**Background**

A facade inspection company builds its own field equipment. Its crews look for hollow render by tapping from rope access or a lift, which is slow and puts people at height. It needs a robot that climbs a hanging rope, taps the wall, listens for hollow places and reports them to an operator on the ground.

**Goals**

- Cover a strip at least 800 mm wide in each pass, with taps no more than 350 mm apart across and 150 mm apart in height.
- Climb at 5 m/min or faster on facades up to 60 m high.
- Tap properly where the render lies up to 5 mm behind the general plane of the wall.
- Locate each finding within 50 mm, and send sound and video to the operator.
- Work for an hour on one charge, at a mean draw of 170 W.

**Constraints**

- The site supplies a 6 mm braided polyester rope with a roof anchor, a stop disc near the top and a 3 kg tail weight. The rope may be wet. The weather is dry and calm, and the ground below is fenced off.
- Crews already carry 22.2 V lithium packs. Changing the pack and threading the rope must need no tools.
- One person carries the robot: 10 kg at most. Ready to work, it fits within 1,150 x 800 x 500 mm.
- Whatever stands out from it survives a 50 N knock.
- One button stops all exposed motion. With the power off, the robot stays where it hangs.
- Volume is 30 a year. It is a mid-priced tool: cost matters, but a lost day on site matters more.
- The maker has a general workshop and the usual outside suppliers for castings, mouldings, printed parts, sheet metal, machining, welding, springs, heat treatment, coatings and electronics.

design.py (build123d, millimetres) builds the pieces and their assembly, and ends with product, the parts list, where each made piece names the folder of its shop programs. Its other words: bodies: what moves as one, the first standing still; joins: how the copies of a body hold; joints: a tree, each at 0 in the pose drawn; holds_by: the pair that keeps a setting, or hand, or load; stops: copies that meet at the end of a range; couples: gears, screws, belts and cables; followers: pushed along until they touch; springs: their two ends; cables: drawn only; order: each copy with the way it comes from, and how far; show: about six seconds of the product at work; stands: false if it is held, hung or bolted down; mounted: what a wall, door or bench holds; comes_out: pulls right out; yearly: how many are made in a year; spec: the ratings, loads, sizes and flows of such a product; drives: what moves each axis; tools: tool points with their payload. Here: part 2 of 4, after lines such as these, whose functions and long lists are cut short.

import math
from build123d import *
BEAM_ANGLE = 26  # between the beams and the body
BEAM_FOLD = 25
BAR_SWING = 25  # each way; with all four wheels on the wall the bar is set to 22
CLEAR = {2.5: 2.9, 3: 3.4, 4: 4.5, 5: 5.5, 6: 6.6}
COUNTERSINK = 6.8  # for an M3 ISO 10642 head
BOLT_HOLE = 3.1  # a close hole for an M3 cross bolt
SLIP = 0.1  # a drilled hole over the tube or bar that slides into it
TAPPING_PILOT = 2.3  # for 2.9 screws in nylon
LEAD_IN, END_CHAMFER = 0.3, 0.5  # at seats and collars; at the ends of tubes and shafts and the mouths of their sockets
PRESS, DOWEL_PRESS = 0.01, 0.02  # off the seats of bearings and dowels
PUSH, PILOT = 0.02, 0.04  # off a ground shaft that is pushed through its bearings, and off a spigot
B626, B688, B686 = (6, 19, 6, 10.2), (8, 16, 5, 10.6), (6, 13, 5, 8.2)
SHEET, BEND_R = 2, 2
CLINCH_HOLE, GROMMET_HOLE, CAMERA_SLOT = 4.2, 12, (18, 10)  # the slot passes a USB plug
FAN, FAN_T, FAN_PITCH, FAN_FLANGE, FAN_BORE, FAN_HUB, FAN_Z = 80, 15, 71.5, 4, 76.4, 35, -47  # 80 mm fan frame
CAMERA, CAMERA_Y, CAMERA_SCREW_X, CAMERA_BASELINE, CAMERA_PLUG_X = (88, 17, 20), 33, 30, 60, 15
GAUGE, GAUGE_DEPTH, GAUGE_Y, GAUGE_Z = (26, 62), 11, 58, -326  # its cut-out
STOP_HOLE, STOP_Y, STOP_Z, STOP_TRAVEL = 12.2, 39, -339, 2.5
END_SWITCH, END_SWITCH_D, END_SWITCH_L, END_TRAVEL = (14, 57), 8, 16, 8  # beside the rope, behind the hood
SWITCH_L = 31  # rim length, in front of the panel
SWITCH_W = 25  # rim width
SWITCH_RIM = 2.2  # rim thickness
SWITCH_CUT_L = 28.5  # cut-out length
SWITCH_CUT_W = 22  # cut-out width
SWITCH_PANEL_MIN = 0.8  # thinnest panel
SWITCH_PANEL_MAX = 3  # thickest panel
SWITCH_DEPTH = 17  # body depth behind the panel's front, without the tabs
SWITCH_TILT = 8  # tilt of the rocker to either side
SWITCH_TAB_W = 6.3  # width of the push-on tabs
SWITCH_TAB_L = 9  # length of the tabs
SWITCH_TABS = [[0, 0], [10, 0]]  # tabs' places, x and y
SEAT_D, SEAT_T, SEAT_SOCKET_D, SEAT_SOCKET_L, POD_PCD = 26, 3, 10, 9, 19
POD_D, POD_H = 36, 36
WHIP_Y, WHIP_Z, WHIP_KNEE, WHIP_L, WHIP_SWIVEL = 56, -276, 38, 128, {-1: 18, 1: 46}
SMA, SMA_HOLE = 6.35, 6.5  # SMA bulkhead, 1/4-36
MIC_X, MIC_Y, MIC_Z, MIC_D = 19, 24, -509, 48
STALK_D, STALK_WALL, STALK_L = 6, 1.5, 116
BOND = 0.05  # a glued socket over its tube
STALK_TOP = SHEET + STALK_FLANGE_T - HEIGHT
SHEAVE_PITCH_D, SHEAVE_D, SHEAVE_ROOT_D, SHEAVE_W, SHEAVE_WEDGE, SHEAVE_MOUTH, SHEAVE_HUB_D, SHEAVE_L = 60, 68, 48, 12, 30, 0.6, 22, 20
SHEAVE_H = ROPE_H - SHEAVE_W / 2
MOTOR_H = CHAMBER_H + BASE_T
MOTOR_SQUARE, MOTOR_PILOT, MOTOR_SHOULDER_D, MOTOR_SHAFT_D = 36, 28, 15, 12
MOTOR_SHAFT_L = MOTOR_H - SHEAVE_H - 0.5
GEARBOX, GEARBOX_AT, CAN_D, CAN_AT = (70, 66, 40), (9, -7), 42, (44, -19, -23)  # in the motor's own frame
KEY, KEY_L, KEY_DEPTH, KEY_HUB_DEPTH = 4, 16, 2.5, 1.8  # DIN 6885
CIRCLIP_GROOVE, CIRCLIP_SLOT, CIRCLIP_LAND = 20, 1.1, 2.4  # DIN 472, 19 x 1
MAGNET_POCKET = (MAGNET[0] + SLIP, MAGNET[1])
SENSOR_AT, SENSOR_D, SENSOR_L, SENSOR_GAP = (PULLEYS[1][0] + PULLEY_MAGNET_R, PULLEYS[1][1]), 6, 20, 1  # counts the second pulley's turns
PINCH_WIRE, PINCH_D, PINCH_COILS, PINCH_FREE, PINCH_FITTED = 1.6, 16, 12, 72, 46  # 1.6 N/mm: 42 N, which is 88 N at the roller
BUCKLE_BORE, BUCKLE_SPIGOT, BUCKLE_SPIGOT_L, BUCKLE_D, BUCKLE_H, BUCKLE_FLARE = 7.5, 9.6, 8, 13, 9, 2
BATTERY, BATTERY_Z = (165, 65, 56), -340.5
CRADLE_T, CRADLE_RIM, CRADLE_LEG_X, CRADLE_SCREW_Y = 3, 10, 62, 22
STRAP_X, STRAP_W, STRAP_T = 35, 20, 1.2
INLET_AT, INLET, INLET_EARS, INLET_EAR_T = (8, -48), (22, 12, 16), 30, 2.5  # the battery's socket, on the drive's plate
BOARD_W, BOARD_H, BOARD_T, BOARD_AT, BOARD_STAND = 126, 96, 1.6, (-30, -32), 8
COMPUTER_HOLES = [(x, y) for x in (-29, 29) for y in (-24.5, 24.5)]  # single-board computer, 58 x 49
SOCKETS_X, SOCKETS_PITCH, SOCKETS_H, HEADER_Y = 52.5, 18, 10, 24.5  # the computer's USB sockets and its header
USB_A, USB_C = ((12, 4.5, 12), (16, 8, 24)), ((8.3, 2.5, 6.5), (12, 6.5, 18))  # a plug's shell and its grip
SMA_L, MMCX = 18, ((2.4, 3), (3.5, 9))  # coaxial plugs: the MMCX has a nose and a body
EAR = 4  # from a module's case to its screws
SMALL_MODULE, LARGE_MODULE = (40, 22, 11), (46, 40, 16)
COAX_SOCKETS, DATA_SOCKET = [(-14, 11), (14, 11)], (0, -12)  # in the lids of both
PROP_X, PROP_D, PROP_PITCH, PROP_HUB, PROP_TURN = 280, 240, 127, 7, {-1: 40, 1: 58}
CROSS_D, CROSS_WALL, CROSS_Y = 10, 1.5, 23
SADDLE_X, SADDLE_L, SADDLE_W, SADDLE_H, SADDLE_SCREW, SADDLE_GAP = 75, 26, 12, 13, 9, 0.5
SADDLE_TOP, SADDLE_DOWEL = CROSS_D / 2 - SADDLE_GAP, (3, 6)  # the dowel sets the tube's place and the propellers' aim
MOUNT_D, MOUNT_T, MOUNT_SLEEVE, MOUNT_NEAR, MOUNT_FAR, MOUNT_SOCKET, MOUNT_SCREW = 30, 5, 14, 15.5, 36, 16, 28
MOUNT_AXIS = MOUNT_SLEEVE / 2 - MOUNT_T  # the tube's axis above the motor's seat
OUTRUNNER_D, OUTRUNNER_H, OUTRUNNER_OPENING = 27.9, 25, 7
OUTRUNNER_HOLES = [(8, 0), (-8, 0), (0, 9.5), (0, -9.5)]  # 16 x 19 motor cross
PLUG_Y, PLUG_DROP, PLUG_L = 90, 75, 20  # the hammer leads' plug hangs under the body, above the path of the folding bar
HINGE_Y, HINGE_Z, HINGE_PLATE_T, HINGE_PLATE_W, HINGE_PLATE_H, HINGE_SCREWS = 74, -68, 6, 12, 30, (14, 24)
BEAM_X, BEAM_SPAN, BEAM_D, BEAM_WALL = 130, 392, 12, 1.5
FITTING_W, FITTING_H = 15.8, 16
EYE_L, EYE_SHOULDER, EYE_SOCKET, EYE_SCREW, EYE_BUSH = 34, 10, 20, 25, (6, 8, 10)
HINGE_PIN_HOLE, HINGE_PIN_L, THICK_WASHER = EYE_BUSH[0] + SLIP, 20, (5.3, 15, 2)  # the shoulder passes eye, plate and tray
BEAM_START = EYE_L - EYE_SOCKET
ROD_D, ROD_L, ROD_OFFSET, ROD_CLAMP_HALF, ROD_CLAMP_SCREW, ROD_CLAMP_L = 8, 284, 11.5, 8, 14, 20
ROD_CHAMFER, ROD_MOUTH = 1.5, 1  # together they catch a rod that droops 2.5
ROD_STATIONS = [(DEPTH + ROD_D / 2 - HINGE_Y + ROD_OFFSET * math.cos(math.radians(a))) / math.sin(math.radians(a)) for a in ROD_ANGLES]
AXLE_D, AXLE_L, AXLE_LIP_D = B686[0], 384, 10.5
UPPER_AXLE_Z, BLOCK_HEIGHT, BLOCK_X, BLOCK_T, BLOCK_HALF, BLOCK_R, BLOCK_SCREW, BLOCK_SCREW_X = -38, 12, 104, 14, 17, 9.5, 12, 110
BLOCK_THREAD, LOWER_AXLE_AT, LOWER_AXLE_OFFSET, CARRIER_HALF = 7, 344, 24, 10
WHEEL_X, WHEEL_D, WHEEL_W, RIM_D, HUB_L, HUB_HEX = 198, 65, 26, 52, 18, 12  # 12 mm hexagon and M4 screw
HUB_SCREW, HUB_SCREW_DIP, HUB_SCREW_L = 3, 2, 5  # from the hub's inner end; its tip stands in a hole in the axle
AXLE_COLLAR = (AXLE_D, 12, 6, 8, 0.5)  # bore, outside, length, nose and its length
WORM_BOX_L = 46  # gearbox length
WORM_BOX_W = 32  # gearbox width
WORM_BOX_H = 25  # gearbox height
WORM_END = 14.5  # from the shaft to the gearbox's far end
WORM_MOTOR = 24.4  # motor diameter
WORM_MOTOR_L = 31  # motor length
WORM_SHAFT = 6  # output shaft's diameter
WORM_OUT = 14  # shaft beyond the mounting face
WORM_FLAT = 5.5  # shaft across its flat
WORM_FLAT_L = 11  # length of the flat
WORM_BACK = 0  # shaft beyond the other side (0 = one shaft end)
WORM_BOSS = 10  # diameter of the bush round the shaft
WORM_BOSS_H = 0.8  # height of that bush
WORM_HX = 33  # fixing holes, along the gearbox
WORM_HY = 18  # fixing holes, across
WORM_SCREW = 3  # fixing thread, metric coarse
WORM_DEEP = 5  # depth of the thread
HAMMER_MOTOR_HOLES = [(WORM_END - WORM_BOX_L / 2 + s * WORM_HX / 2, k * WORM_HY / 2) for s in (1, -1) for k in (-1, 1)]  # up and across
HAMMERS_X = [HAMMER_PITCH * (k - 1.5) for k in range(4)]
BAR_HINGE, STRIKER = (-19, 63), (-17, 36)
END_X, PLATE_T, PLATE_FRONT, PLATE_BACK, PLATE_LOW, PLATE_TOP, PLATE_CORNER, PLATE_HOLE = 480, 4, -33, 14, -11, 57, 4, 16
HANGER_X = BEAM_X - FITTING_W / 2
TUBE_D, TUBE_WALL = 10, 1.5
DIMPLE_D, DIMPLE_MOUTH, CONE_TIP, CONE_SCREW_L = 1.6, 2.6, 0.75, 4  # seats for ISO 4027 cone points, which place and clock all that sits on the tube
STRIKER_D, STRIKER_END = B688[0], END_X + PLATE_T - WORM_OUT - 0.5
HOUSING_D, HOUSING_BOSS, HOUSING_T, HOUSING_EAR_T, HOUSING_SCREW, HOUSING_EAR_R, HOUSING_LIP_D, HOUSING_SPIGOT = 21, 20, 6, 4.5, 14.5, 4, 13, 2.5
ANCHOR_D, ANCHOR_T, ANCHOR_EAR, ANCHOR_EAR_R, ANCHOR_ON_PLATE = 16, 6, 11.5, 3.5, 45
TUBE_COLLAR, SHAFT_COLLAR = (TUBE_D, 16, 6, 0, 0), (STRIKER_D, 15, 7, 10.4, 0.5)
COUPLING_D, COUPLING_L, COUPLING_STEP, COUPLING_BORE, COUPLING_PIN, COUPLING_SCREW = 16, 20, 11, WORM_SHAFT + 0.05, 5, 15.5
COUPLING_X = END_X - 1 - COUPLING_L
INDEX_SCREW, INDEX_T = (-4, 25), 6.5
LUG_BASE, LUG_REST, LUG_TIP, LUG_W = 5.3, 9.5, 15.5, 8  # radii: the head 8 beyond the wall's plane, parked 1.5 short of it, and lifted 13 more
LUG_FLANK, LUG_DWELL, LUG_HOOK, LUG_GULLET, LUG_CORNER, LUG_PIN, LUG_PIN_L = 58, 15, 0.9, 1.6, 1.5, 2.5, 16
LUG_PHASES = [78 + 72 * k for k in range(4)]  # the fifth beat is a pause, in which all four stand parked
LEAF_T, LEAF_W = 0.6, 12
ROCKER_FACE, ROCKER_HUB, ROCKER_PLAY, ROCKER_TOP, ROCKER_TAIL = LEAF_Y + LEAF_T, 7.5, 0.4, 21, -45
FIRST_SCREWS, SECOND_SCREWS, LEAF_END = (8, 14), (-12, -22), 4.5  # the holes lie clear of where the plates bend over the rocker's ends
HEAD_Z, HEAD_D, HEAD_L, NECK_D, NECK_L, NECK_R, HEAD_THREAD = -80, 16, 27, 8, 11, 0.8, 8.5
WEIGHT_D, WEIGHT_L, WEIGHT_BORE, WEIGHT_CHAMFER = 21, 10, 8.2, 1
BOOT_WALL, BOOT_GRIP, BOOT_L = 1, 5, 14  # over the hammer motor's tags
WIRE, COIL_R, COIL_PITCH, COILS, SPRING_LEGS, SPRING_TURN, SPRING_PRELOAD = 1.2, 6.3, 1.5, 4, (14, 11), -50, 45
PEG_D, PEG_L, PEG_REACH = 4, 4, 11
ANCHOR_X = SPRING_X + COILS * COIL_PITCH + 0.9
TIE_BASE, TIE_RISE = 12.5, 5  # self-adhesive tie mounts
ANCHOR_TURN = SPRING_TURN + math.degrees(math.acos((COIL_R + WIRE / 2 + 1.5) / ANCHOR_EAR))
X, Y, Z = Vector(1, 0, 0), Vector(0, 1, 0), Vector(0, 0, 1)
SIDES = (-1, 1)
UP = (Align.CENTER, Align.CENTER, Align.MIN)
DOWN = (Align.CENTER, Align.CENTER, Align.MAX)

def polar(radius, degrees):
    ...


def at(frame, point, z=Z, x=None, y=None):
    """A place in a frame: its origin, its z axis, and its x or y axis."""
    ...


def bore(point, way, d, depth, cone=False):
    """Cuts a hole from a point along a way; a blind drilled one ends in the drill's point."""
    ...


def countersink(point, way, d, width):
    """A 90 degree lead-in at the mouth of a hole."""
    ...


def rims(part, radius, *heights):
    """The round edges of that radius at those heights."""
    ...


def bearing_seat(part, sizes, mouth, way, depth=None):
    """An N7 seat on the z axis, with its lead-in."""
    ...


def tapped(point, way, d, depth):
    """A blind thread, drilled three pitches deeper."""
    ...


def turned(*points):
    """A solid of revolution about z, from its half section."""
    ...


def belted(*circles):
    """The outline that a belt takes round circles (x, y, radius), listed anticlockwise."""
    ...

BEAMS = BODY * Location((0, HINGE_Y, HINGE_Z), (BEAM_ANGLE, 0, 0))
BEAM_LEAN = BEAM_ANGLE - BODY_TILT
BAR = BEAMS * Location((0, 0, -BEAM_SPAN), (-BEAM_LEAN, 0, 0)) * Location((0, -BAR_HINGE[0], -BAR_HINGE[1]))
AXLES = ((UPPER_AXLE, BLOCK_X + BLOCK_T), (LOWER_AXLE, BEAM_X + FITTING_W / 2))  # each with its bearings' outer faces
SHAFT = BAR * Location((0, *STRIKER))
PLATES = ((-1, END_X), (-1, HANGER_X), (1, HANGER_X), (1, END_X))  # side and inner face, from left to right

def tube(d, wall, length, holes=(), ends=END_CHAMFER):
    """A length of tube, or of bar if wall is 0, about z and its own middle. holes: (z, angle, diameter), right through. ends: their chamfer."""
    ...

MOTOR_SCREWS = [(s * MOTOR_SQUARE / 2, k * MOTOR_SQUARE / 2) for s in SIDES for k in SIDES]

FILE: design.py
def make_tube_saddle():
    """Draws the cross tube up against the top panel; the tube's axis is z."""
    with BuildPart() as saddle:
        with BuildSketch():
            with Locations((0, SADDLE_TOP)):
                Rectangle(SADDLE_L, SADDLE_H, align=(Align.CENTER, Align.MAX))
            with Locations((0, CROSS_D / 2)):
                SlotCenterToCenter(CROSS_D, CROSS_D, rotation=90, mode=Mode.SUBTRACT)
        extrude(amount=SADDLE_W)
        for s in SIDES:
            bore((s * SADDLE_SCREW, SADDLE_TOP, SADDLE_W / 2), -Y, 3, SADDLE_H)
        bore((0, SADDLE_TOP - SADDLE_H, SADDLE_W / 2), Y, SADDLE_DOWEL[0] - DOWEL_PRESS, SADDLE_H)
    return saddle.part


def make_motor_mount():
    """A paddle for the motor, on z = 0, and a socket for the cross tube toward -x."""
    with BuildPart() as mount:
        with BuildSketch(Plane.XY.offset(-MOUNT_T)) as outline:
            Circle(MOUNT_D / 2)
            Rectangle(MOUNT_FAR, MOUNT_SLEEVE, align=(Align.MAX, Align.CENTER))
            fillet([v for v in outline.vertices() if -MOUNT_FAR + 1 < v.X < 0], 4.5)
        extrude(amount=MOUNT_SLEEVE)
        Cylinder(MOUNT_NEAR, MOUNT_SLEEVE, align=UP, mode=Mode.SUBTRACT)
        Hole(OUTRUNNER_OPENING / 2)
        with Locations(*OUTRUNNER_HOLES):
            Hole(CLEAR[3] / 2)
        bore((-MOUNT_FAR, 0, MOUNT_AXIS), X, CROSS_D + SLIP, MOUNT_SOCKET, cone=True)
        countersink((-MOUNT_FAR, 0, MOUNT_AXIS), X, CROSS_D + SLIP, END_CHAMFER)
        bore((-MOUNT_SCREW, 0, -MOUNT_T), Z, BOLT_HOLE, MOUNT_SLEEVE)
    return mount.part


# ---- Beams and axles
def stop_flanks(centre, normals, reach):
    """The lines that meet an eye's shoulder at both ends of its swing, as corners of an outline, anticlockwise."""
    first, last = normals
    return [Vector(centre) + polar(EYE_SHOULDER, first) + polar(reach[0], first - 90), Vector(centre) + polar(EYE_SHOULDER, first),
            Vector(centre) + polar(EYE_SHOULDER, last), Vector(centre) + polar(EYE_SHOULDER, last) + polar(reach[1], last + 90)]


def make_hinge_plate():
    a, b, c, d = stop_flanks((0, 0), (BEAM_ANGLE - BEAM_FOLD - 90, BEAM_ANGLE - 90), (HINGE_PLATE_W, 8.5))
    with BuildPart() as plate:
        with BuildSketch() as outline:
            with BuildLine():
                Polyline(c, d, (d.X, HINGE_PLATE_H), (a.X, HINGE_PLATE_H), a, b)
                RadiusArc(b, c, -EYE_SHOULDER)
            make_face()
            fillet(outline.vertices().group_by(Axis.Y)[-1], 5)
        extrude(amount=HINGE_PLATE_T)
        Hole(HINGE_PIN_HOLE / 2)
        with Locations(*[(0, z) for z in HINGE_SCREWS]):
            Hole(2)
    return plate.part


def make_beam_eye():
    """Either end of a beam: a half lap round the pivot, z, and a socket along y."""
    with BuildPart() as eye:
        with BuildSketch():
            Circle(FITTING_H / 2)
            Rectangle(FITTING_H, EYE_L, align=(Align.CENTER, Align.MIN))
        extrude(amount=FITTING_W / 2, both=True)
        with Locations((0, EYE_SHOULDER, FITTING_W / 2)):
            Box(FITTING_H, EYE_L, PLATE_T, align=(Align.CENTER, Align.MAX, Align.MAX), mode=Mode.SUBTRACT)
        Hole(EYE_BUSH[1] / 2)
        chamfer(rims(eye, EYE_BUSH[1] / 2, FITTING_W / 2 - PLATE_T), LEAD_IN)
        bore((0, EYE_L, 0), -Y, BEAM_D + SLIP, EYE_SOCKET, cone=True)
        countersink((0, EYE_L, 0), -Y, BEAM_D + SLIP, END_CHAMFER)
        bore((FITTING_H / 2, EYE_SCREW, 0), -X, BOLT_HOLE, FITTING_H)
    return eye.part


BEAM_HOLES = [(BEAM_SPAN / 2 - s, angle, BOLT_HOLE) for s, angle in ((EYE_SCREW, 90), (BEAM_SPAN - EYE_SCREW, 90), (LOWER_AXLE_AT, 0), *[(r + ROD_CLAMP_SCREW, 90) for r in ROD_STATIONS])]


def make_beam():
    return tube(BEAM_D, BEAM_WALL, BEAM_SPAN - 2 * BEAM_START, BEAM_HOLES)


def make_rod_clamp():
    """The rod's axis is z; the beam passes along y."""
    near, far = ROD_OFFSET - FITTING_H / 2, ROD_OFFSET + FITTING_H / 2
    with BuildPart() as clamp:
        with BuildSketch() as outline:
            Polygon((-ROD_CLAMP_HALF, ROD_CLAMP_HALF), (-ROD_CLAMP_HALF, -ROD_CLAMP_HALF), (near, -ROD_CLAMP_HALF), (near, -ROD_CLAMP_L), (far, -ROD_CLAMP_L), (far, ROD_CLAMP_HALF), align=None)
            fillet([*outline.vertices().group_by(Axis.X)[0], outline.vertices().sort_by_distance((near, -ROD_CLAMP_HALF))[0]], 2.6)
        extrude(amount=FITTING_W / 2, both=True)
        Hole((ROD_D + SLIP) / 2)
        for s in SIDES:
            countersink((0, 0, s * FITTING_W / 2), -s * Z, ROD_D + SLIP, ROD_MOUTH)
        bore((ROD_OFFSET, -ROD_CLAMP_L, 0), Y, BEAM_D + SLIP, ROD_CLAMP_HALF + ROD_CLAMP_L)
        countersink((ROD_OFFSET, -ROD_CLAMP_L, 0), Y, BEAM_D + SLIP, END_CHAMFER)
        bore((far, -ROD_CLAMP_SCREW, 0), -X, BOLT_HOLE, FITTING_H)
        bore((0, 0, 0), -X, 3, ROD_CLAMP_HALF)
    return clamp.part


def make_support_rod():
    return tube(ROD_D, 0, ROD_L, ends=ROD_CHAMFER)


HUB_SCREW_X = WHEEL_X - HUB_L + HUB_SCREW


def make_axle():
    blank = tube(AXLE_D - PUSH, 0, AXLE_L)
    with BuildPart() as axle:
        add(blank)
        for s in SIDES:
            bore((-AXLE_D / 2, 0, s * HUB_SCREW_X), X, BOLT_HOLE, HUB_SCREW_DIP, cone=True)
    return axle.part


def make_axle_block():
    """Carries the upper axle on the body's back."""
    outline = belted((-BLOCK_HALF + 1, 1 - BLOCK_HEIGHT, 1), (BLOCK_HALF - 1, 1 - BLOCK_HEIGHT, 1), (BLOCK_HALF - 3, -2, 3), (0, 0, BLOCK_R), (3 - BLOCK_HALF, -2, 3))
    with BuildPart() as block:
        extrude(outline, amount=BLOCK_T)
        Hole(AXLE_LIP_D / 2)
        bearing_seat(block, B686, BLOCK_T, -Z)
        for s in SIDES:
            tapped((s * BLOCK_SCREW, -BLOCK_HEIGHT, BLOCK_SCREW_X - BLOCK_X), Y, 3, BLOCK_THREAD)
    return block.part


def make_axle_carrier():
    """Carries the lower axle, z, on a beam, which passes along x."""
    with BuildPart() as carrier:
        with BuildSketch():
            Circle(CARRIER_HALF)
            Rectangle(2 * CARRIER_HALF, LOWER_AXLE_OFFSET + FITTING_H / 2, align=(Align.CENTER, Align.MIN))
        extrude(amount=FITTING_W / 2, both=True)
        Hole(AXLE_LIP_D / 2)
        bearing_seat(carrier, B686, FITTING_W / 2, -Z)
        bore((CARRIER_HALF, LOWER_AXLE_OFFSET, 0), -X, BEAM_D + SLIP, 2 * CARRIER_HALF)
        countersink((CARRIER_HALF, LOWER_AXLE_OFFSET, 0), -X, BEAM_D + SLIP, END_CHAMFER)
        bore((0, LOWER_AXLE_OFFSET, FITTING_W / 2), -Z, BOLT_HOLE, FITTING_W)
    return carrier.part


def collar(sizes):
    """A set collar from z = 0 up; its nose, below, touches a bearing's inner ring only."""
    shaft, outside, length, nose, nose_length = sizes
    with BuildPart() as ring:
        Cylinder(outside / 2, length, align=UP)
        if nose:
            Cylinder(nose / 2, nose_length, align=DOWN)
        Hole((shaft + SLIP) / 2)
        chamfer(rims(ring, outside / 2, 0, length) + rims(ring, (shaft + SLIP) / 2, -nose_length, length), LEAD_IN)
        bore((0, 0, length / 2), X, 3, outside)
    return ring.part


def make_axle_collar():
    return collar(AXLE_COLLAR)


# ---- Hammer bar
def make_tube_collar():
    return collar(TUBE_COLLAR)


def make_shaft_collar():
    return collar(SHAFT_COLLAR)


def make_shaft_coupling():
    """Pinned to the striking shaft at z = 0; at the other end a screw bears on the motor's flat, opposite the index magnet."""
    with BuildPart() as sleeve:
        Cylinder(COUPLING_D / 2, COUPLING_L, align=UP)
        Hole(COUPLING_BORE / 2)
        bore((0, 0, 0), Z, STRIKER_D, COUPLING_STEP)
        chamfer(rims(sleeve, COUPLING_D / 2, 0, COUPLING_L) + rims(sleeve, STRIKER_D / 2, 0) + rims(sleeve, COUPLING_BORE / 2, COUPLING_L), END_CHAMFER)
        bore((0, -COUPLING_D / 2, COUPLING_PIN), Y, LUG_PIN, COUPLING_D)
        bore((0, 0, COUPLING_SCREW), -X, 3, COUPLING_D)
        bore((COUPLING_D / 2, 0, COUPLING_SCREW), -X, *MAGNET_POCKET, cone=True)
    return sleeve.part


COLLAR_STAND = HOUSING_T + SHAFT_COLLAR[4]  # from a plate to the collar at its bearing
OUTER_COLLAR_X, TUBE_COLLAR_X = END_X + PLATE_T + COLLAR_STAND, -LEAF_W / 2 - 0.2 - TUBE_COLLAR[2]
DIMPLES = [*[(s * (x - ANCHOR_T / 2), ANCHOR_ON_PLATE + 180) for s, x in PLATES],  # place along the tube, and angle
           *[(x + ANCHOR_X + ANCHOR_T / 2, ANCHOR_TURN + 180) for x in HAMMERS_X], *[(x + TUBE_COLLAR_X + TUBE_COLLAR[2] / 2, 180) for x in HAMMERS_X]]


def make_carrier_tube():
    blank = tube(TUBE_D, TUBE_WALL, 2 * (END_X + PLATE_T))
    with BuildPart() as piece:
        add(blank)
        for z, angle in DIMPLES:
            bore(polar(TUBE_D / 2, angle) + Z * z, -polar(1, angle), DIMPLE_D, TUBE_D / 2)
            countersink(polar(TUBE_D / 2, angle) + Z * z, -polar(1, angle), DIMPLE_MOUTH, 0)
    return piece.part


STRIKER_HOLES = [*[(x, phase + 90, LUG_PIN) for x, phase in zip(HAMMERS_X, LUG_PHASES)], (COUPLING_X + COUPLING_PIN, 90, LUG_PIN)]


def make_striking_shaft():
    with BuildPart() as shaft:
        with Locations((0, 0, STRIKER_END)):
            Cylinder((STRIKER_D - PUSH) / 2, STRIKER_END + OUTER_COLLAR_X + SHAFT_COLLAR[2] + END_CHAMFER, align=DOWN)
        chamfer(shaft.edges().filter_by(GeomType.CIRCLE), END_CHAMFER)
        for z, angle, size in STRIKER_HOLES:
            bore(polar(STRIKER_D, angle) + Z * z, -polar(1, angle), size, 2 * STRIKER_D)
    return shaft.part


PLATE_ANCHOR_HOLE = polar(ANCHOR_EAR, ANCHOR_ON_PLATE)
PLATE_THREADS = [(STRIKER[0], STRIKER[1] + s * HOUSING_SCREW) for s in SIDES]


def bar_plate(outline, pilot=PLATE_HOLE, threads=PLATE_THREADS):
    """A plate of the bar, with the holes for the carrier tube and its anchor, and the pilot for a bearing's housing or the motor."""
    with BuildPart() as plate:
        extrude(outline, amount=PLATE_T, dir=Z)
        for (x, y), d in (((0, 0), TUBE_D + SLIP), (STRIKER, pilot)):
            bore((x, y, 0), Z, d, PLATE_T)
            countersink((x, y, PLATE_T), -Z, d, LEAD_IN)
        with Locations(PLATE_ANCHOR_HOLE):
            Hole(CLEAR[3] / 2)
        with Locations(*threads):
            Hole(1.5)
    return plate.part


def end_outline():
    with BuildSketch(mode=Mode.PRIVATE) as outline:
        with Locations((PLATE_FRONT, PLATE_LOW)):
            RectangleRounded(PLATE_BACK - PLATE_FRONT, PLATE_TOP - PLATE_LOW, PLATE_CORNER, align=(Align.MIN, Align.MIN))
    return outline.sketch


def make_end_plate():
    return bar_plate(end_outline())


def make_motor_plate():
    blank = bar_plate(end_outline(), WORM_BOSS + SLIP, [INDEX_SCREW])
    with BuildPart() as plate:
        add(blank)
        with Locations(*[at(Location(), (STRIKER[0] + y, STRIKER[1] + z, 0), -Z) for z, y in HAMMER_MOTOR_HOLES]):
            CounterSinkHole(CLEAR[3] / 2, COUNTERSINK / 2, counter_sink_angle=90)
    return plate.part


def make_hanger_plate():
    a, b, c, d = stop_flanks(BAR_HINGE, (90 + BEAM_LEAN - BAR_SWING, 90 + BEAM_LEAN + BAR_SWING), (10, 9))
    with BuildSketch() as outline:
        with BuildLine():
            Polyline(c, d, (d.X, STRIKER[1] - 10), (-10, PLATE_LOW), (PLATE_BACK, PLATE_LOW), (PLATE_BACK, STRIKER[1]), a, b)
            RadiusArc(b, c, -EYE_SHOULDER)
        make_face()
        fillet([v for v in outline.vertices() if v.Y < STRIKER[1] + 1], PLATE_CORNER)
        with Locations(BAR_HINGE):
            Circle((EYE_BUSH[0] + SLIP) / 2, mode=Mode.SUBTRACT)
    return bar_plate(outline.sketch)


def make_bearing_housing():
    """An oval flange that lies on its plate at z = 0; the spigot centres it there, and the 688 seat opens at the top."""
    outline = belted((0, -HOUSING_SCREW, HOUSING_EAR_R), (0, 0, HOUSING_D / 2), (0, HOUSING_SCREW, HOUSING_EAR_R), (0, 0, HOUSING_D / 2))
    with BuildPart() as housing:
        extrude(outline, amount=HOUSING_EAR_T, dir=Z)
        Cylinder(HOUSING_BOSS / 2, HOUSING_T, align=UP)
        Cylinder((PLATE_HOLE - PILOT) / 2, HOUSING_SPIGOT, align=DOWN)
        chamfer(rims(housing, (PLATE_HOLE - PILOT) / 2, -HOUSING_SPIGOT), LEAD_IN)
        Hole(HOUSING_LIP_D / 2)
        bearing_seat(housing, B688, HOUSING_T, -Z)
        with GridLocations(0, 2 * HOUSING_SCREW, 1, 2):
            Hole(CLEAR[3] / 2)
    return housing.part


def make_tube_anchor():
    """Set on the carrier tube; the screw in its ear holds a plate or a hammer spring's leg."""
    outline = belted((0, 0, ANCHOR_D / 2), (ANCHOR_EAR, 0, ANCHOR_EAR_R))
    with BuildPart() as anchor:
        extrude(outline, amount=ANCHOR_T, dir=Z)
        Hole((TUBE_D + SLIP) / 2)
        chamfer(rims(anchor, (TUBE_D + SLIP) / 2, 0, ANCHOR_T), LEAD_IN)
        with Locations((ANCHOR_EAR, 0)):
            Hole(1.5)
        bore((0, 0, ANCHOR_T / 2), -X, 3, ANCHOR_D)
    return anchor.part


def make_lifting_lug():
    """A ramp lifts the hammer, which drops from the hooked face and is free to follow the wall; a flat then takes it back to the round on which it parks."""
    start = polar(LUG_REST, LUG_FLANK)
    tip = start + polar((LUG_TIP - start.X) / math.sin(math.radians(LUG_FLANK)), LUG_FLANK - 90)
    gullet = polar(LUG_BASE + LUG_GULLET, math.degrees(math.asin((LUG_HOOK - LUG_GULLET) / (LUG_BASE + LUG_GULLET))))
    root, flat = gullet.normalized() * LUG_BASE, polar(LUG_BASE, -LUG_DWELL)
    corner = polar(LUG_REST, -LUG_DWELL - math.degrees(math.acos(LUG_BASE / LUG_REST)))
    with BuildPart() as lug:
        with BuildSketch() as outline:
            with BuildLine():
                Polyline(start, tip, (LUG_TIP, LUG_HOOK), (gullet.X, LUG_HOOK))
                TangentArc((gullet.X, LUG_HOOK), root, tangent=-X)
                RadiusArc(root, flat, LUG_BASE)
                Line(flat, corner)
                ThreePointArc(corner, (-LUG_REST, 0), start)
            make_face()
            fillet(outline.vertices().sort_by_distance(corner)[0], LUG_CORNER)
        extrude(amount=LUG_W / 2, both=True)
        Hole((STRIKER_D + SLIP) / 2)
        chamfer(rims(lug, (STRIKER_D + SLIP) / 2, -LUG_W / 2, LUG_W / 2), LEAD_IN)
        bore((0, -LUG_REST, 0), Y, LUG_PIN, 2 * LUG_REST)
    return lug.part


PEG_AT = polar(COIL_R + WIRE / 2 + PEG_D / 2, SPRING_TURN) + polar(PEG_REACH, SPRING_TURN - 90)

def make_hammer_rocker():
    """Rocks on the carrier tube, z; both spring plates lie on its flat face."""
    outline = belted((ROCKER_FACE + 1.5, ROCKER_TAIL + 1.5, 1.5), (0, 0, ROCKER_HUB), (ROCKER_FACE + 3.5, ROCKER_TOP - 3.5, 3.5))
    with BuildPart() as rocker:
        extrude(outline, amount=LEAF_W / 2, both=True)
        Hole((TUBE_D + ROCKER_PLAY) / 2)
        with Locations(PEG_AT + Z * LEAF_W / 2):
            Cylinder(PEG_D / 2, PEG_L, align=UP)
        for y in (*FIRST_SCREWS, *SECOND_SCREWS):
            bore((ROCKER_FACE, y, 0), X, TAPPING_PILOT, 3 * ROCKER_HUB)
    return rocker.part


def leaf(low, high, holes):
    with BuildPart() as plate:
        with BuildSketch():
            with Locations((0, (low + high) / 2)):
                RectangleRounded(LEAF_W, high - low, 1.5)
            for y, d in holes:
                with Locations((0, y)):
                    Circle(d / 2, mode=Mode.SUBTRACT)
        extrude(amount=LEAF_T)
    return plate.part


def make_first_spring_plate():
    return leaf(FIRST_SCREWS[0] - LEAF_END, STRIKER[1], [(y, BOLT_HOLE) for y in FIRST_SCREWS])


def make_second_spring_plate():
    return leaf(HEAD_Z - LEAF_W / 2, SECOND_SCREWS[0] + LEAF_END, [(HEAD_Z, 4.2), *[(y, BOLT_HOLE) for y in SECOND_SCREWS]])


def make_hammer_head():
    with BuildPart() as head:
        with BuildSketch(Plane.XZ):
            with BuildLine():
                Polyline((0, HEAD_L), (0, 0), (NECK_D / 2, 0), (NECK_D / 2, NECK_L), (HEAD_D / 2, NECK_L), (HEAD_D / 2, HEAD_L - HEAD_D / 2))
                TangentArc((HEAD_D / 2, HEAD_L - HEAD_D / 2), (0, HEAD_L), tangent=Y)
            make_face()
        revolve()
        fillet(rims(head, NECK_D / 2, NECK_L), NECK_R)
        tapped((0, 0, 0), Z, 4, HEAD_THREAD)
    return head.part


def make_dead_weight():
    """Loose on the head's neck: it lands just after the head and stops a second bounce."""
    with BuildPart() as weight:
        Cylinder(WEIGHT_D / 2, WEIGHT_L, align=UP)
        chamfer(weight.edges().filter_by(GeomType.CIRCLE), WEIGHT_CHAMFER)
        Hole(WEIGHT_BORE / 2)
        chamfer(rims(weight, WEIGHT_BORE / 2, 0, WEIGHT_L), WEIGHT_CHAMFER)  # clears the fillet under the head
    return weight.part


def make_hammer_spring():
    """A right-hand torsion spring about z; lifting the hammer winds it tighter."""
    with BuildPart() as spring:
        with BuildLine():
            coil = Helix(COIL_PITCH, COILS * COIL_PITCH, COIL_R)
        with BuildSketch(Plane(coil @ 0, z_dir=Y)):
            Circle(WIRE / 2)
        sweep(is_frenet=True)
        for end, length, way in zip(spring.faces().filter_by(GeomType.PLANE).sort_by(Axis.Z), SPRING_LEGS, (-Y, Y)):
            extrude(end, amount=length, dir=way)
    return spring.part


# ---- Standard parts
def socket(across, top, depth):
    """The solid that a hexagon socket takes out of a head."""
    with BuildPart() as key:
        with BuildSketch(Plane.XY.offset(top)):
            RegularPolygon(across / 2, 6, major_radius=False)
        extrude(amount=-depth)
    return key.part


def shank(d, length):
    return [(0, -length), (0.38 * d, -length), (d / 2, 0.12 * d - length)]


def make_cap_screw(d, length):
    head, key = {2.5: (4.5, 2), 3: (5.5, 2.5), 4: (7, 3), 5: (8.5, 4), 6: (10, 5)}[d]
    return turned(*shank(d, length), (d / 2, 0), (head / 2, 0), (head / 2, 0.9 * d), (0.45 * head, d), (0, d)) - socket(key, d, 0.55 * d)


def make_button_screw(d, length):
    head, key, high = {3: (5.7, 2), 4: (7.6, 2.5), 5: (9.5, 3)}[d] + (0.55 * d,)
    with BuildPart() as screw:
        with BuildSketch(Plane.XZ):
            with BuildLine():
                Polyline((0.22 * head, high), (0, high), *shank(d, length), (d / 2, 0), (head / 2, 0), (head / 2, 0.15 * high))
                RadiusArc((head / 2, 0.15 * high), (0.22 * head, high), -0.6 * head)
            make_face()
        revolve()
    return screw.part - socket(key, high, 0.6 * high)


def make_countersunk_screw(d, length):
    return turned(*shank(d, length), (d / 2, -0.62 * d), (1.12 * d, 0), (0, 0)) - socket(2, 0, 1.3)


def make_set_screw(d, length):
    return turned(*shank(d, length), (d / 2, 0), (0, 0)) - socket(d / 2, 0, 0.39 * length)


def make_cone_screw():
    """ISO 4027, M3."""
    return turned((0, -CONE_SCREW_L), (CONE_TIP / 2, -CONE_SCREW_L), (1.5, 1.5 - CONE_TIP / 2 - CONE_SCREW_L), (1.5, 0), (0, 0)) - socket(1.5, 0, 1.5)


def make_dowel(d, length):
    return turned((0, 0), (0.4 * d, 0), (d / 2, 0.1 * d), (d / 2, length - 0.1 * d), (0.4 * d, length), (0, length))


def make_tapping_screw(length):
    with BuildPart() as recess:
        with Locations((0, 0, 2.4)):
            Box(3, 0.7, 2)
            Box(0.7, 3, 2)
    return turned((0, -length), (0.3, -length), (1.45, 2.3 - length), (1.45, 0), (2.75, 0), (2.75, 1.3), (1.8, 2.4), (0, 2.4)) - recess.part


def make_thumb_screw():
    return turned(*shank(3, 6), (1.5, 0), (5.7, 0), (6, 0.3), (6, 2.2), (5.7, 2.5), (0, 2.5))


def make_shoulder_screw(length, stud=9.5):
    """ISO 7379, 6 with M5; the shoulder's end is z = 0."""
    return turned(*shank(5, stud), (2.5, -2.4), (1.93, -2.4), (1.93, 0), (2.99, 0), (2.99, length), (5, length), (5, length + 4.1), (4.6, length + 4.5), (0, length + 4.5)) - socket(3, length + 4.5, 2.4)


def make_nut(d, across, high, collar_height=0):
    with BuildPart() as nut:
        with BuildSketch():
            RegularPolygon(across / 2, 6, major_radius=False)
        extrude(amount=high)
        if collar_height:
            Cylinder(0.46 * across, high + collar_height, align=UP)
        Hole(d / 2)
    return nut.part


def make_ring(inside, outside, length):
    with BuildPart() as ring:
        Cylinder(outside / 2, length, align=UP)
        if inside:
            Hole(inside / 2)
    return ring.part


def make_inner_ring(sizes):
    return make_ring(sizes[0], sizes[3], sizes[2])


def make_outer_ring(sizes):
    return make_ring(sizes[3] + 0.1, sizes[1], sizes[2])


def make_circlip():
    outer = CIRCLIP_GROOVE / 2
    with BuildPart() as ring:
        with BuildSketch():
            Circle(outer)
            with Locations((0, -0.45)):
                Circle(outer - 1.75, mode=Mode.SUBTRACT)
            with PolarLocations(outer - 2.1, 2, -125, 140):
                Circle(2)
                Circle(1, mode=Mode.SUBTRACT)
            Rectangle(5, CIRCLIP_GROOVE, align=(Align.CENTER, Align.MAX), mode=Mode.SUBTRACT)
        extrude(amount=1)
    return ring.part


def make_insert():
    return turned((1.5, -4), (2, -4), (2, 0), (1.5, 0))


def make_clinch_nut():
    return turned((1.5, -0.9), (2.1, -0.9), (2.1, 0), (3.15, 0), (3.15, 1.5), (1.5, 1.5))


def make_standoff(d, across, length, stud=0, deep=8):
    with BuildPart() as standoff:
        with BuildSketch():
            RegularPolygon(across / 2, 6, major_radius=False)
        extrude(amount=length)
        if stud:
            Cylinder(d / 2, stud, align=DOWN)
        else:
            bore((0, 0, 0), Z, d, deep)
        bore((0, 0, length), -Z, d, min(deep, length - 1))
    return standoff.part


def make_key(length):
    with BuildPart() as key:
        with BuildSketch():
            SlotOverall(length, KEY)
        extrude(amount=KEY)
    return key.part


def make_grommet(pierced=0):
    """Open, or closed by a skin that grips a lead of that diameter."""
    hole = GROMMET_HOLE / 2
    skin = [(4, -1.4), (pierced / 2, -1.4), (pierced / 2, -0.6), (4, -0.6)] if pierced else []
    return turned((4, 2), (7, 2), (8, 1), (8, 0), (hole, 0), (hole, -SHEET), (8, -SHEET), (8, -SHEET - 1), (7, -SHEET - 2), (4, -SHEET - 2), *skin)


def make_pinch_spring():
    return make_ring(PINCH_D - 2 * PINCH_WIRE, PINCH_D, PINCH_FITTED)


def make_cable_tie():
    """Round a 10 tube and the lead that lies along it, toward +x."""
    outside, inside = belted((0, 0, 6), (6.6, 0, 2.6)), belted((0, 0, 5), (6.6, 0, 1.6))
    with BuildPart() as tie:
        extrude(outside, amount=1.25, both=True)
        with Locations((0, 7)):
            Box(4.5, 3.5, 4.5)
        extrude(inside, amount=3, both=True, mode=Mode.SUBTRACT)
    return tie.part


def make_tie_mount():
    """A self-adhesive base with its tie, drawn as one; the lead runs along y."""
    with BuildPart() as mount:
        Box(TIE_BASE, TIE_BASE, TIE_RISE - 2, align=UP)
        with BuildSketch(Plane.XZ):
            with Locations((0, TIE_RISE)):
                Circle(3)
                Circle(2, mode=Mode.SUBTRACT)
        extrude(amount=1.25, both=True)
    return mount.part


# ---- Bought units
def make_rope_gearbox():
    """The mounting face is z = 0 and the shaft points to +z."""
    with BuildPart() as unit:
        with BuildSketch():
            with Locations(GEARBOX_AT):
                RectangleRounded(*GEARBOX[:2], 8)
        extrude(amount=-GEARBOX[2])
        with Locations(at(Location(), CAN_AT, X)):
            Cylinder(CAN_D / 2, 70, align=UP)  # the motor
            Cylinder(CAN_D / 2 - 1, 92, align=UP)  # its brake
            Cylinder(CAN_D / 2 - 4, 104, align=UP)  # its encoder's cap
        with Locations((0, 0, -GEARBOX[2])):
            Cylinder(15, 2, align=DOWN)
        Cylinder((MOTOR_PILOT - PILOT) / 2, 3, align=UP)
        bore((0, 0, 3), -Z, MOTOR_SHOULDER_D + 0.1, GEARBOX[2] - 3)
        with Locations(*MOTOR_SCREWS):
            Cylinder(2.5, 12, align=DOWN, mode=Mode.SUBTRACT)
    return unit.part


def make_rope_motor_shaft():
    shoulder = MOTOR_H - SHEAVE_H - SHEAVE_L
    with BuildPart() as shaft:
        Cylinder(MOTOR_SHAFT_D / 2, MOTOR_SHAFT_L, align=UP)
        chamfer(rims(shaft, MOTOR_SHAFT_D / 2, MOTOR_SHAFT_L), END_CHAMFER)
        with Locations((0, 0, shoulder)):
            Cylinder(MOTOR_SHOULDER_D / 2, shoulder + GEARBOX[2] - 6.1, align=DOWN)
        with BuildSketch(Plane.YZ.offset(MOTOR_SHAFT_D / 2 - KEY_DEPTH)):
            with Locations((0, shoulder + SHEAVE_L / 2)):
                SlotOverall(KEY_L, KEY, rotation=90)
        extrude(amount=KEY, mode=Mode.SUBTRACT)
        bore((0, 0, MOTOR_SHAFT_L), -Z, 5, 12)
    return shaft.part


def make_travel_sensor():
    """A Hall switch in a threaded barrel; its face is z = 0."""
    return make_ring(0, SENSOR_D, SENSOR_L)


def make_worm_gearbox():
    mid = WORM_END - WORM_BOX_L / 2
    with BuildPart() as gearbox:
        with Locations((mid, 0, -WORM_BOX_H / 2)):
            Box(WORM_BOX_L, WORM_BOX_W, WORM_BOX_H)
        fillet(gearbox.edges().filter_by(Axis.Z), 3)
        with BuildSketch(Plane.XY.offset(-2)):
            with Locations((mid, 0)):
                RectangleRounded(WORM_BOX_L, WORM_BOX_W, 3)
                RectangleRounded(WORM_BOX_L - 0.8, WORM_BOX_W - 0.8, 2.6, mode=Mode.SUBTRACT)
        extrude(amount=-0.4, mode=Mode.SUBTRACT)  # the joint under the cover plate
        with Locations((0, 0, WORM_BOSS_H / 2)):
            Cylinder(WORM_BOSS / 2, WORM_BOSS_H)
        with Locations((0, 0, -WORM_BOX_H / 2)):
            Cylinder(WORM_SHAFT / 2 + 0.05, 2 * WORM_BOX_H, mode=Mode.SUBTRACT)
        with Locations(*[(mid + x * WORM_HX / 2, y * WORM_HY / 2, -WORM_DEEP / 2) for x in (-1, 1) for y in (-1, 1)]):
            Cylinder(WORM_SCREW / 2, WORM_DEEP, mode=Mode.SUBTRACT)
    return gearbox.part


def make_worm_motor():
    back = WORM_END - WORM_BOX_L - WORM_MOTOR_L
    with BuildPart() as motor:
        with Locations(Location((back + WORM_MOTOR_L / 2, 0, -WORM_BOX_H / 2), (0, 90, 0))):
            Cylinder(WORM_MOTOR / 2, WORM_MOTOR_L)
        fillet(motor.faces().sort_by(Axis.X)[0].edges(), 1.5)
        with Locations(Location((back - 1.2, 0, -WORM_BOX_H / 2), (0, 90, 0))):
            Cylinder(WORM_MOTOR * 0.2, 2.4)  # the rear bearing
    return motor.part


def make_worm_tags():
    back = WORM_END - WORM_BOX_L - WORM_MOTOR_L
    with BuildPart() as tags:
        with Locations((back - 4, WORM_MOTOR * 0.33, -WORM_BOX_H / 2), (back - 4, -WORM_MOTOR * 0.33, -WORM_BOX_H / 2)):
            Box(8, 0.5, 2.8)
            Cylinder(0.6, 3, rotation=(90, 0, 0), mode=Mode.SUBTRACT)
    return tags.part


def make_motor_boot():
    """A dipped cap; its mouth is z = 0, and the lead comes through its floor."""
    r = WORM_MOTOR / 2
    return turned((r, 0), (r + BOOT_WALL, 0), (r + BOOT_WALL, BOOT_L - 1), (r - 1, BOOT_L + BOOT_WALL), (1, BOOT_L + BOOT_WALL), (1, BOOT_L), (r - 1.5, BOOT_L), (r, BOOT_L - 1.5))


def make_worm_shaft():
    with BuildPart() as shaft:
        with Locations((0, 0, (WORM_OUT - WORM_BOX_H - WORM_BACK) / 2)):
            Cylinder(WORM_SHAFT / 2, WORM_OUT + WORM_BOX_H + WORM_BACK)
        chamfer(shaft.edges().filter_by(GeomType.CIRCLE), 0.4)
        with Locations((WORM_FLAT, 0, WORM_OUT - WORM_FLAT_L / 2)):
            Box(WORM_SHAFT, WORM_SHAFT, WORM_FLAT_L, mode=Mode.SUBTRACT)
        if WORM_BACK:
            with Locations((WORM_FLAT, 0, WORM_FLAT_L / 2 - WORM_BOX_H - WORM_BACK)):
                Box(WORM_SHAFT, WORM_SHAFT, WORM_FLAT_L, mode=Mode.SUBTRACT)
    return shaft.part


def make_index_sensor():
    """A Hall switch in a moulded block; its screw stands on the origin."""
    with BuildPart() as sensor:
        with Locations((0.5, 5.5)):
            Box(7, 18, INDEX_T, align=UP)
        with Locations((0.5, 11)):
            Box(7, 7, 13, align=UP)
        Hole(CLEAR[3] / 2)
    return sensor.part


def make_outrunner_base():
    with BuildPart() as base:
        with BuildSketch():
            Circle(12.8)
            with PolarLocations(12.8, 4, 45):
                Circle(4.3, mode=Mode.SUBTRACT)
        extrude(amount=3.5)
        with Locations(*OUTRUNNER_HOLES):
            Hole(1.5)
        Cylinder(4.4, OUTRUNNER_H - 3, align=UP)
        Hole(2.25)
    return base.part


def make_outrunner_windings():
    with BuildPart() as stator:
        with Locations((0, 0, 13)):
            Cylinder(11, 12)
            Cylinder(10, 18)
            Cylinder(4.4, OUTRUNNER_H, mode=Mode.SUBTRACT)
            with PolarLocations(9.3, 12):
                Box(6.6, 0.9, OUTRUNNER_H, mode=Mode.SUBTRACT)
    return stator.part


def make_outrunner_bell():
    rim, top = OUTRUNNER_D / 2, OUTRUNNER_H
    blank = turned((0, 0.5), (2.2, 0.5), (2.2, top - 2.5), (11.25, top - 2.5), (11.25, 4), (rim, 4), (rim, top - 1.6), (rim - 0.6, top - 1), (6, top - 1), (6, top), (3, top), (3, top + 14), (0, top + 14))
    with BuildPart() as bell:
        add(blank)
        with Locations((0, 0, top - 1.75)):
            with PolarLocations(8.8, 6):
                Cylinder(2.1, 2, mode=Mode.SUBTRACT)
    return bell.part


def make_propeller(hand):
    """Two blades on a hub with a 6 bore; hand is 1 or -1."""
    with BuildPart() as blade:
        for r, chord, thick in ((5.5, 7, 4), (16, 15, 3), (32, 25, 2.4), (55, 27, 2), (85, 21, 1.5), (108, 14, 1.1), (PROP_D / 2, 6, 0.8)):
            angle = min(math.degrees(math.atan(PROP_PITCH / (2 * math.pi * r))), 18 + r / 2.5)
            with BuildSketch(Plane.YZ.offset(r)):
                with BuildLine():
                    middle, along, across = Vector(0, PROP_HUB / 2), polar(chord / 2, hand * angle), polar(thick / 2, hand * angle + 90)
                    for s in SIDES:
                        ThreePointArc(middle - along * s, middle + across * s, middle + along * s)
                make_face()
        loft()
    with BuildPart() as propeller:
        Cylinder(7.5, PROP_HUB, align=UP)
        with PolarLocations(0, 2):
            add(blade.part)
        Hole(3.03)
    return propeller.part


def make_fan_frame():
    """The outlet, with the struts, is z = 0."""
    with BuildPart() as frame:
        with BuildSketch(Plane.XY, Plane.XY.offset(FAN_T - FAN_FLANGE)):
            RectangleRounded(FAN, FAN, 3.5)
        extrude(amount=FAN_FLANGE)
        Cylinder(FAN / 2 - 0.2, FAN_T, align=UP)
        Hole(FAN_BORE / 2)
        Cylinder(FAN_HUB / 2, 3, align=UP)
        for turn in (0, 90):
            Box(FAN - 2, 4, 3, rotation=(0, 0, turn), align=UP)
        Cylinder(4, 10, align=UP)
        with GridLocations(FAN_PITCH, FAN_PITCH, 2, 2):
            Hole(2.15)
    return frame.part


def make_fan_rotor():
    low, high = 3.4, FAN_T - 0.5
    with BuildPart() as blade:
        for r, chord, lean in ((FAN_HUB / 2 - 2, 13, 45), (FAN_BORE / 2 - 2.5, 19, 28)):
            with BuildSketch(Plane.YZ.offset(r)):
                with Locations((0, (low + high) / 2)):
                    Rectangle(chord, 1, rotation=lean)
        loft()
    with BuildPart() as rotor:
        with Locations((0, 0, low)):
            Cylinder(FAN_HUB / 2, high - low, align=UP)
        with PolarLocations(0, 7):
            add(blade.part)
        Cylinder(4.05, 10.1, align=UP, mode=Mode.SUBTRACT)
    return rotor.part


def make_wheel_rim():
    """The middle of the tread is z = 0 and the outer face looks to +z."""
    r, w = RIM_D / 2, WHEEL_W / 2
    blank = turned((2.1, 3), (2.1, 0), (4, 0), (4, -5), (9, -5), (9, 2), (r - 3, 5), (r - 3, -w), (r, -w), (r, w), (r - 3, w), (r - 4, 9), (9, 7), (5.5, 7), (5.5, 3))
    hexagon = socket(HUB_HEX + 0.1, 0, 5)
    with BuildPart() as rim:
        add(blank)
        add(hexagon, mode=Mode.SUBTRACT)
        with BuildSketch():
            with PolarLocations(16, 10):
                Trapezoid(8, 11, 78, rotation=90)
        extrude(amount=w, mode=Mode.SUBTRACT)
    return rim.part


def make_tyre():
    with BuildPart() as tyre:
        Cylinder(WHEEL_D / 2, WHEEL_W)
        fillet(tyre.edges().filter_by(GeomType.CIRCLE), 4.5)
        Hole(RIM_D / 2)
        with BuildSketch(Plane.XZ):
            with Locations(*[(WHEEL_D / 2, s * 4) for s in SIDES]):
                Rectangle(2, 1.5)
        revolve(mode=Mode.SUBTRACT)
    return tyre.part


def make_wheel_hub():
    """The hexagon ends at z = 0; the axle comes from -z."""
    hexagon = socket(HUB_HEX, 0, 5)
    with BuildPart() as hub:
        add(hexagon)
        Cylinder(5.9, HUB_L, align=DOWN)
        bore((0, 0, -HUB_L), Z, AXLE_D + 0.04, HUB_L - WHEEL_X + AXLE_L / 2)
        bore((0, 0, 0), -Z, 4, WHEEL_X - AXLE_L / 2)
        bore((0, 0, HUB_SCREW - HUB_L), X, 3, HUB_HEX)
    return hub.part


def make_battery():
    with BuildPart() as pack:
        Box(*BATTERY, align=UP)
        fillet(pack.edges(), 3)
    return pack.part


def make_strap():
    with BuildPart() as strap:
        with BuildSketch(Plane.YZ):
            with Locations((0, (BATTERY[2] - CRADLE_T) / 2)):
                RectangleRounded(BATTERY[1] + 2 * STRAP_T, BATTERY[2] + CRADLE_T + 2 * STRAP_T, STRAP_T)
                Rectangle(BATTERY[1], BATTERY[2] + CRADLE_T, mode=Mode.SUBTRACT)
        extrude(amount=STRAP_W / 2, both=True)
    return strap.part


def make_module(size, fins=0):
    """A cased electronic unit on a base with two ears."""
    length, width, height = size
    with BuildPart() as module:
        with BuildSketch():
            SlotCenterToCenter(length + 2 * EAR, 2 * EAR)
        extrude(amount=2)
        with BuildSketch(Plane.XY.offset(height)):
            RectangleRounded(length, width, 2)
        extrude(amount=0.6 - height)
        if fins:
            with Locations((0, 0, height)):
                with GridLocations(0, width / (fins + 1), 1, fins):
                    Box(length - 8, 1.8, 4, align=DOWN, mode=Mode.SUBTRACT)
        with GridLocations(length + 2 * EAR, 0, 2, 1):
            Hole(CLEAR[3] / 2)
    return module.part


def make_radio(threaded=True):
    """Its lid has two coaxial sockets, SMA or else MMCX, and a USB-C socket."""
    blank, lid = make_module(LARGE_MODULE), LARGE_MODULE[2]
    with BuildPart() as unit:
        add(blank)
        with Locations(*[(x, y, lid) for x, y in COAX_SOCKETS]):
            if threaded:
                Cylinder(SMA / 2, 7, align=UP)
            else:
                Cylinder(MMCX[0][0] / 2, MMCX[0][1], align=DOWN, mode=Mode.SUBTRACT)
        with Locations((*DATA_SOCKET, lid)):
            Box(*USB_C[0], align=DOWN, mode=Mode.SUBTRACT)
    return unit.part


def make_usb_plug(shell, grip):
    """The socket's face is z = 0."""
    with BuildPart() as plug:
        Box(*grip, align=UP)
        fillet(plug.edges().filter_by(Axis.Z), 2)
        Box(*shell, align=DOWN)
    return plug.part


def make_sma_plug():
    nut = socket(8, 10, 8)
    with BuildPart() as plug:
        add(nut)
        with Locations((0, 0, SMA_L)):
            Cylinder(2, 9, align=DOWN)
        bore((0, 0, 0), Z, SMA, 7)
    return plug.part


def make_mmcx_plug():
    (nose, depth), (body, length) = MMCX
    return turned((0, -depth), (nose / 2, -depth), (nose / 2, 0), (body / 2, 0), (body / 2, length), (0, length))


def inlet_key(inset, z, height):
    """The XT90's outline, which is keyed by two cut corners."""
    with BuildPart(mode=Mode.PRIVATE) as key:
        with BuildSketch(Plane.XY.offset(z)) as outline:
            Rectangle(INLET[0] - 2 * inset, INLET[1] - 2 * inset)
            chamfer(outline.vertices().group_by(Axis.X)[0], 2.5)
        extrude(amount=height)
    return key.part


def make_battery_socket():
    case, well = inlet_key(0, 0, INLET[2]), inlet_key(1.2, INLET[2], -9)
    with BuildPart() as inlet:
        add(case)
        with BuildSketch():
            SlotCenterToCenter(INLET_EARS, 7)
        extrude(amount=INLET_EAR_T)
        add(well, mode=Mode.SUBTRACT)
        with GridLocations(INLET_EARS, 0, 2, 1):
            Hole(CLEAR[3] / 2)
    return inlet.part


def make_battery_plug():
    """The socket's face is z = 0."""
    grip, nose = inlet_key(0, 0, INLET[2]), inlet_key(1.2, 0, -9)
    with BuildPart() as plug:
        add([grip, nose])
    return plug.part


def make_computer():
    with BuildPart() as computer:
        with BuildSketch():
            with Locations((10, 0)):
                RectangleRounded(85, 56, 3)
            with Locations(*COMPUTER_HOLES):
                Circle(1.35, mode=Mode.SUBTRACT)
        extrude(amount=BOARD_T)
        with Locations(*[(SOCKETS_X, k * SOCKETS_PITCH) for k in (-1, 0, 1)]):
            Box(17, 14, 16, align=(Align.MAX, Align.CENTER, Align.MIN))  # USB sockets
        with Locations(*[at(Location(), (SOCKETS_X, k * SOCKETS_PITCH, SOCKETS_H), X) for k in (-1, 0, 1)]):
            Box(*USB_A[0], align=DOWN, mode=Mode.SUBTRACT)
        with Locations((0, HEADER_Y)):
            Box(50, 5, 10, align=UP)  # header
        Box(30, 30, 4, align=UP)
        with GridLocations(0, 4.8, 1, 7):
            Box(30, 1.2, 12, align=UP)  # heat sink
    return computer.part


def make_camera():
    with BuildPart() as camera:
        Box(*CAMERA, align=UP)
        fillet(camera.edges().filter_by(Axis.Y), 3)
        for s in SIDES:
            bore((s * CAMERA_BASELINE / 2, CAMERA[1] / 2, CAMERA[2] / 2), -Y, 10, 1)
            bore((s * CAMERA_SCREW_X, 0, 0), Z, 3, 5)
        with Locations((CAMERA_PLUG_X, 0)):
            Box(*USB_C[0], align=UP, mode=Mode.SUBTRACT)
    return camera.part


def make_antenna_pod():
    with BuildPart() as pod:
        Cone(POD_D / 2 + 0.5, POD_D / 2 - 0.5, POD_H, align=UP)
        fillet(pod.edges().filter_by(GeomType.CIRCLE), 2.5)
        with PolarLocations(POD_PCD / 2, 3):
            Cylinder(1.25, 5, align=UP, mode=Mode.SUBTRACT)
    return pod.part


def make_whip():
    """An elbowed antenna: it screws on along z, and the whip points along x."""
    with BuildPart() as whip:
        with Locations((0, 0, 2)):
            Cylinder(5, 12, align=UP)
            Cylinder(4, WHIP_KNEE - 2, align=UP)
        with Locations(at(Location(), (-5.5, 0, WHIP_KNEE), X)):
            Cone(5, 3.8, WHIP_L + 5.5, align=UP)
        fillet(whip.edges().filter_by(GeomType.CIRCLE).sort_by(Axis.X)[-1], 3)
        bore((0, 0, 2), Z, SMA, 7)
    return whip.part


def make_antenna_socket():
    hexagon = socket(8, -SHEET, 7)
    with BuildPart() as jack:
        add(hexagon)
        with Locations((0, 0, -SHEET)):
            Cylinder(SMA / 2, 10, align=UP)
    return jack.part


def make_microphone():
    with BuildPart() as ball:
        Sphere(MIC_D / 2)
        bore((0, 0, MIC_D / 2), -Z, STALK_D + BOND, MIC_D / 2 + MIC_Z - STALK_TOP + STALK_L)
    return ball.part


def make_gauge_case():
    """Snaps into its cut-out along z; the panel's face is z = 0."""
    width, length = GAUGE
    with BuildPart() as case:
        with BuildSketch():
            RectangleRounded(length + 2.5, width + 3, 1)
        extrude(amount=1.5)
        Box(length - 0.3, width - 0.3, GAUGE_DEPTH, align=DOWN)
        with BuildSketch(Plane.XZ):
            Polygon((length / 2 - 0.2, -SHEET), (length / 2 + 0.5, -SHEET - 0.1), (length / 2 - 0.2, -9), align=None)
            mirror(about=Plane.YZ)
        extrude(amount=width / 5, both=True)
        with Locations((0, 0, 0.5)):
            Box(length - 8, width - 6, 1, align=UP, mode=Mode.SUBTRACT)
    return case.part


def make_gauge_window():
    with BuildPart() as window:
        with Locations((0, 0, 0.5)):
            Box(GAUGE[1] - 8, GAUGE[0] - 6, 0.8, align=UP)
    return window.part


def make_switch_housing():
    with BuildPart() as housing:
        with Locations((0, 0, SWITCH_RIM / 2)):
            Box(SWITCH_L, SWITCH_W, SWITCH_RIM)
        fillet(housing.edges().filter_by(Axis.Z), 1)
        chamfer(housing.faces().sort_by(Axis.Z)[-1].edges(), 0.5)
        with Locations((0, 0, -SWITCH_DEPTH / 2)):
            Box(SWITCH_CUT_L - 0.3, SWITCH_CUT_W - 0.3, SWITCH_DEPTH)
        with BuildSketch(Plane.XZ):  # snap wedges at both ends; their slopes take every panel thickness
            end = SWITCH_CUT_L / 2 - 0.2
            Polygon((end, -SWITCH_PANEL_MIN), (end + 0.75, -SWITCH_PANEL_MAX - 0.4), (end, -SWITCH_DEPTH * 0.65), align=None)
            mirror(about=Plane.YZ)
        extrude(amount=SWITCH_CUT_W * 0.22, both=True)
        with Locations((0, 0, -2.5 - SWITCH_L / 10)):  # well for the rocker
            Box(SWITCH_CUT_L - 2.3, SWITCH_CUT_W - 1.7, SWITCH_L, align=(Align.CENTER, Align.CENTER, Align.MIN), mode=Mode.SUBTRACT)
        with Locations(Location((0, 0, SWITCH_RIM / 2), (90, 0, 0))):
            Cylinder(0.65, SWITCH_CUT_W - 0.8, mode=Mode.SUBTRACT)  # the rocker's pivots snap in here
        with Locations(*[(x, y, -SWITCH_DEPTH - SWITCH_TAB_L / 2) for x, y in SWITCH_TABS]):
            Box(0.8, SWITCH_TAB_W, SWITCH_TAB_L)
        with Locations(*[Location((x, y, -SWITCH_DEPTH - SWITCH_TAB_L * 0.6), (0, 90, 0)) for x, y in SWITCH_TABS]):
            Cylinder(SWITCH_TAB_W / 7, 2, mode=Mode.SUBTRACT)
    return housing.part


def make_switch_rocker():
    r, slope = SWITCH_CUT_L / 2 - 1.3, math.tan(math.radians(SWITCH_TILT))
    top = SWITCH_RIM / 2 + 0.3  # height of the V's bottom above the pivot
    with BuildPart() as level:
        with BuildSketch(Plane.XZ):
            Circle(r)
            Polygon((0, top), (r, top + r * slope), (r, -2), (-r, -2), (-r, top + r * slope), align=None, mode=Mode.INTERSECT)
        extrude(amount=SWITCH_CUT_W / 2 - 1, both=True)
        with Locations(Location((0, 0, 0), (90, 0, 0))):
            Cylinder(0.6, SWITCH_CUT_W - 0.9)
        with BuildSketch(Plane(Location((0.55 * r, 0, top + 0.55 * r * slope), (0, -SWITCH_TILT, 0)))):
            Rectangle(r * 0.4, 0.6)  # I: on
        extrude(amount=-0.2, mode=Mode.SUBTRACT)
        with BuildSketch(Plane(Location((-0.55 * r, 0, top + 0.55 * r * slope), (0, SWITCH_TILT, 0)))):
            Circle(r * 0.2)  # O: off
            Circle(r * 0.2 - 0.5, mode=Mode.SUBTRACT)
        extrude(amount=-0.2, mode=Mode.SUBTRACT)
    with BuildPart() as rocker:
        with Locations(Location((0, 0, SWITCH_RIM / 2), (0, -SWITCH_TILT, 0))):
            add(level.part)
    return rocker.part


def make_stop_body():
    return turned((0, -24), (5.5, -24), (5.5, -10), (6, -10), (6, 0), (8, 0), (8, 3), (3.05, 3), (3.05, -8), (0, -8))


def make_stop_head():
    return turned((0, -8 + STOP_TRAVEL), (3, -8 + STOP_TRAVEL), (3, 3 + STOP_TRAVEL), (9, 3 + STOP_TRAVEL), (9, 9.5), (7, 11.5), (0, 12))


def make_end_switch_body():
    r = END_SWITCH_D / 2
    return turned((0, -END_SWITCH_L), (r, -END_SWITCH_L), (r, 0), (r + 1, 0), (r + 1, 3), (2.05, 3), (2.05, -END_TRAVEL - 4), (0, -END_TRAVEL - 4))


def make_end_switch_plunger():
    """Pressed right in, it is level with the buckle, which takes the load."""
    top = BUCKLE_H + END_TRAVEL
    return turned((0, -4), (2, -4), (2, top - 1), (1, top), (0, top))


def make_lead_plug():
    with BuildPart() as plug:
        Box(10.2, 5.2, PLUG_L)
        chamfer(plug.edges().filter_by(Axis.Z).group_by(Axis.X)[0], 1.5)
    return plug.part


# ---- Where the fasteners go
EYES = [at(BEAMS, (s * BEAM_X, 0, z), -s * X, y=way) for s in SIDES for z, way in ((0, -Z), (-BEAM_SPAN, Z))]
BEAM_BOLTS = [*[at(BEAMS, (s * BEAM_X, -FITTING_H / 2, -z), -Y) for s in SIDES for z in (EYE_SCREW, ROD_STATIONS[0] + ROD_CLAMP_SCREW, BEAM_SPAN - EYE_SCREW)],
              *[at(BEAMS, (s * (BEAM_X + FITTING_W / 2), 0, -LOWER_AXLE_AT), s * X) for s in SIDES]]
BEAM_GRIPS = [FITTING_H] * 6 + [FITTING_W] * 2
WHEELS = [at(axle, (s * WHEEL_X, 0, 0), s * X, x=-Y) for axle, _ in AXLES for s in SIDES]
AXLE_FACES = [at(axle, (s * face, 0, 0), s * X, x=Y) for axle, face in AXLES for s in SIDES]
HOUSINGS = [at(SHAFT, (-END_X - PLATE_T, 0, 0), -X, y=Z), *[at(SHAFT, (s * HANGER_X, 0, 0), -s * X, y=Z) for s in SIDES]]  # the left one is outboard; the motor carries the right end
PLATE_ANCHORS = [at(BAR, (s * x, 0, 0), -s * X, x=Vector(0, PLATE_ANCHOR_HOLE.X, PLATE_ANCHOR_HOLE.Y)) for s, x in PLATES]
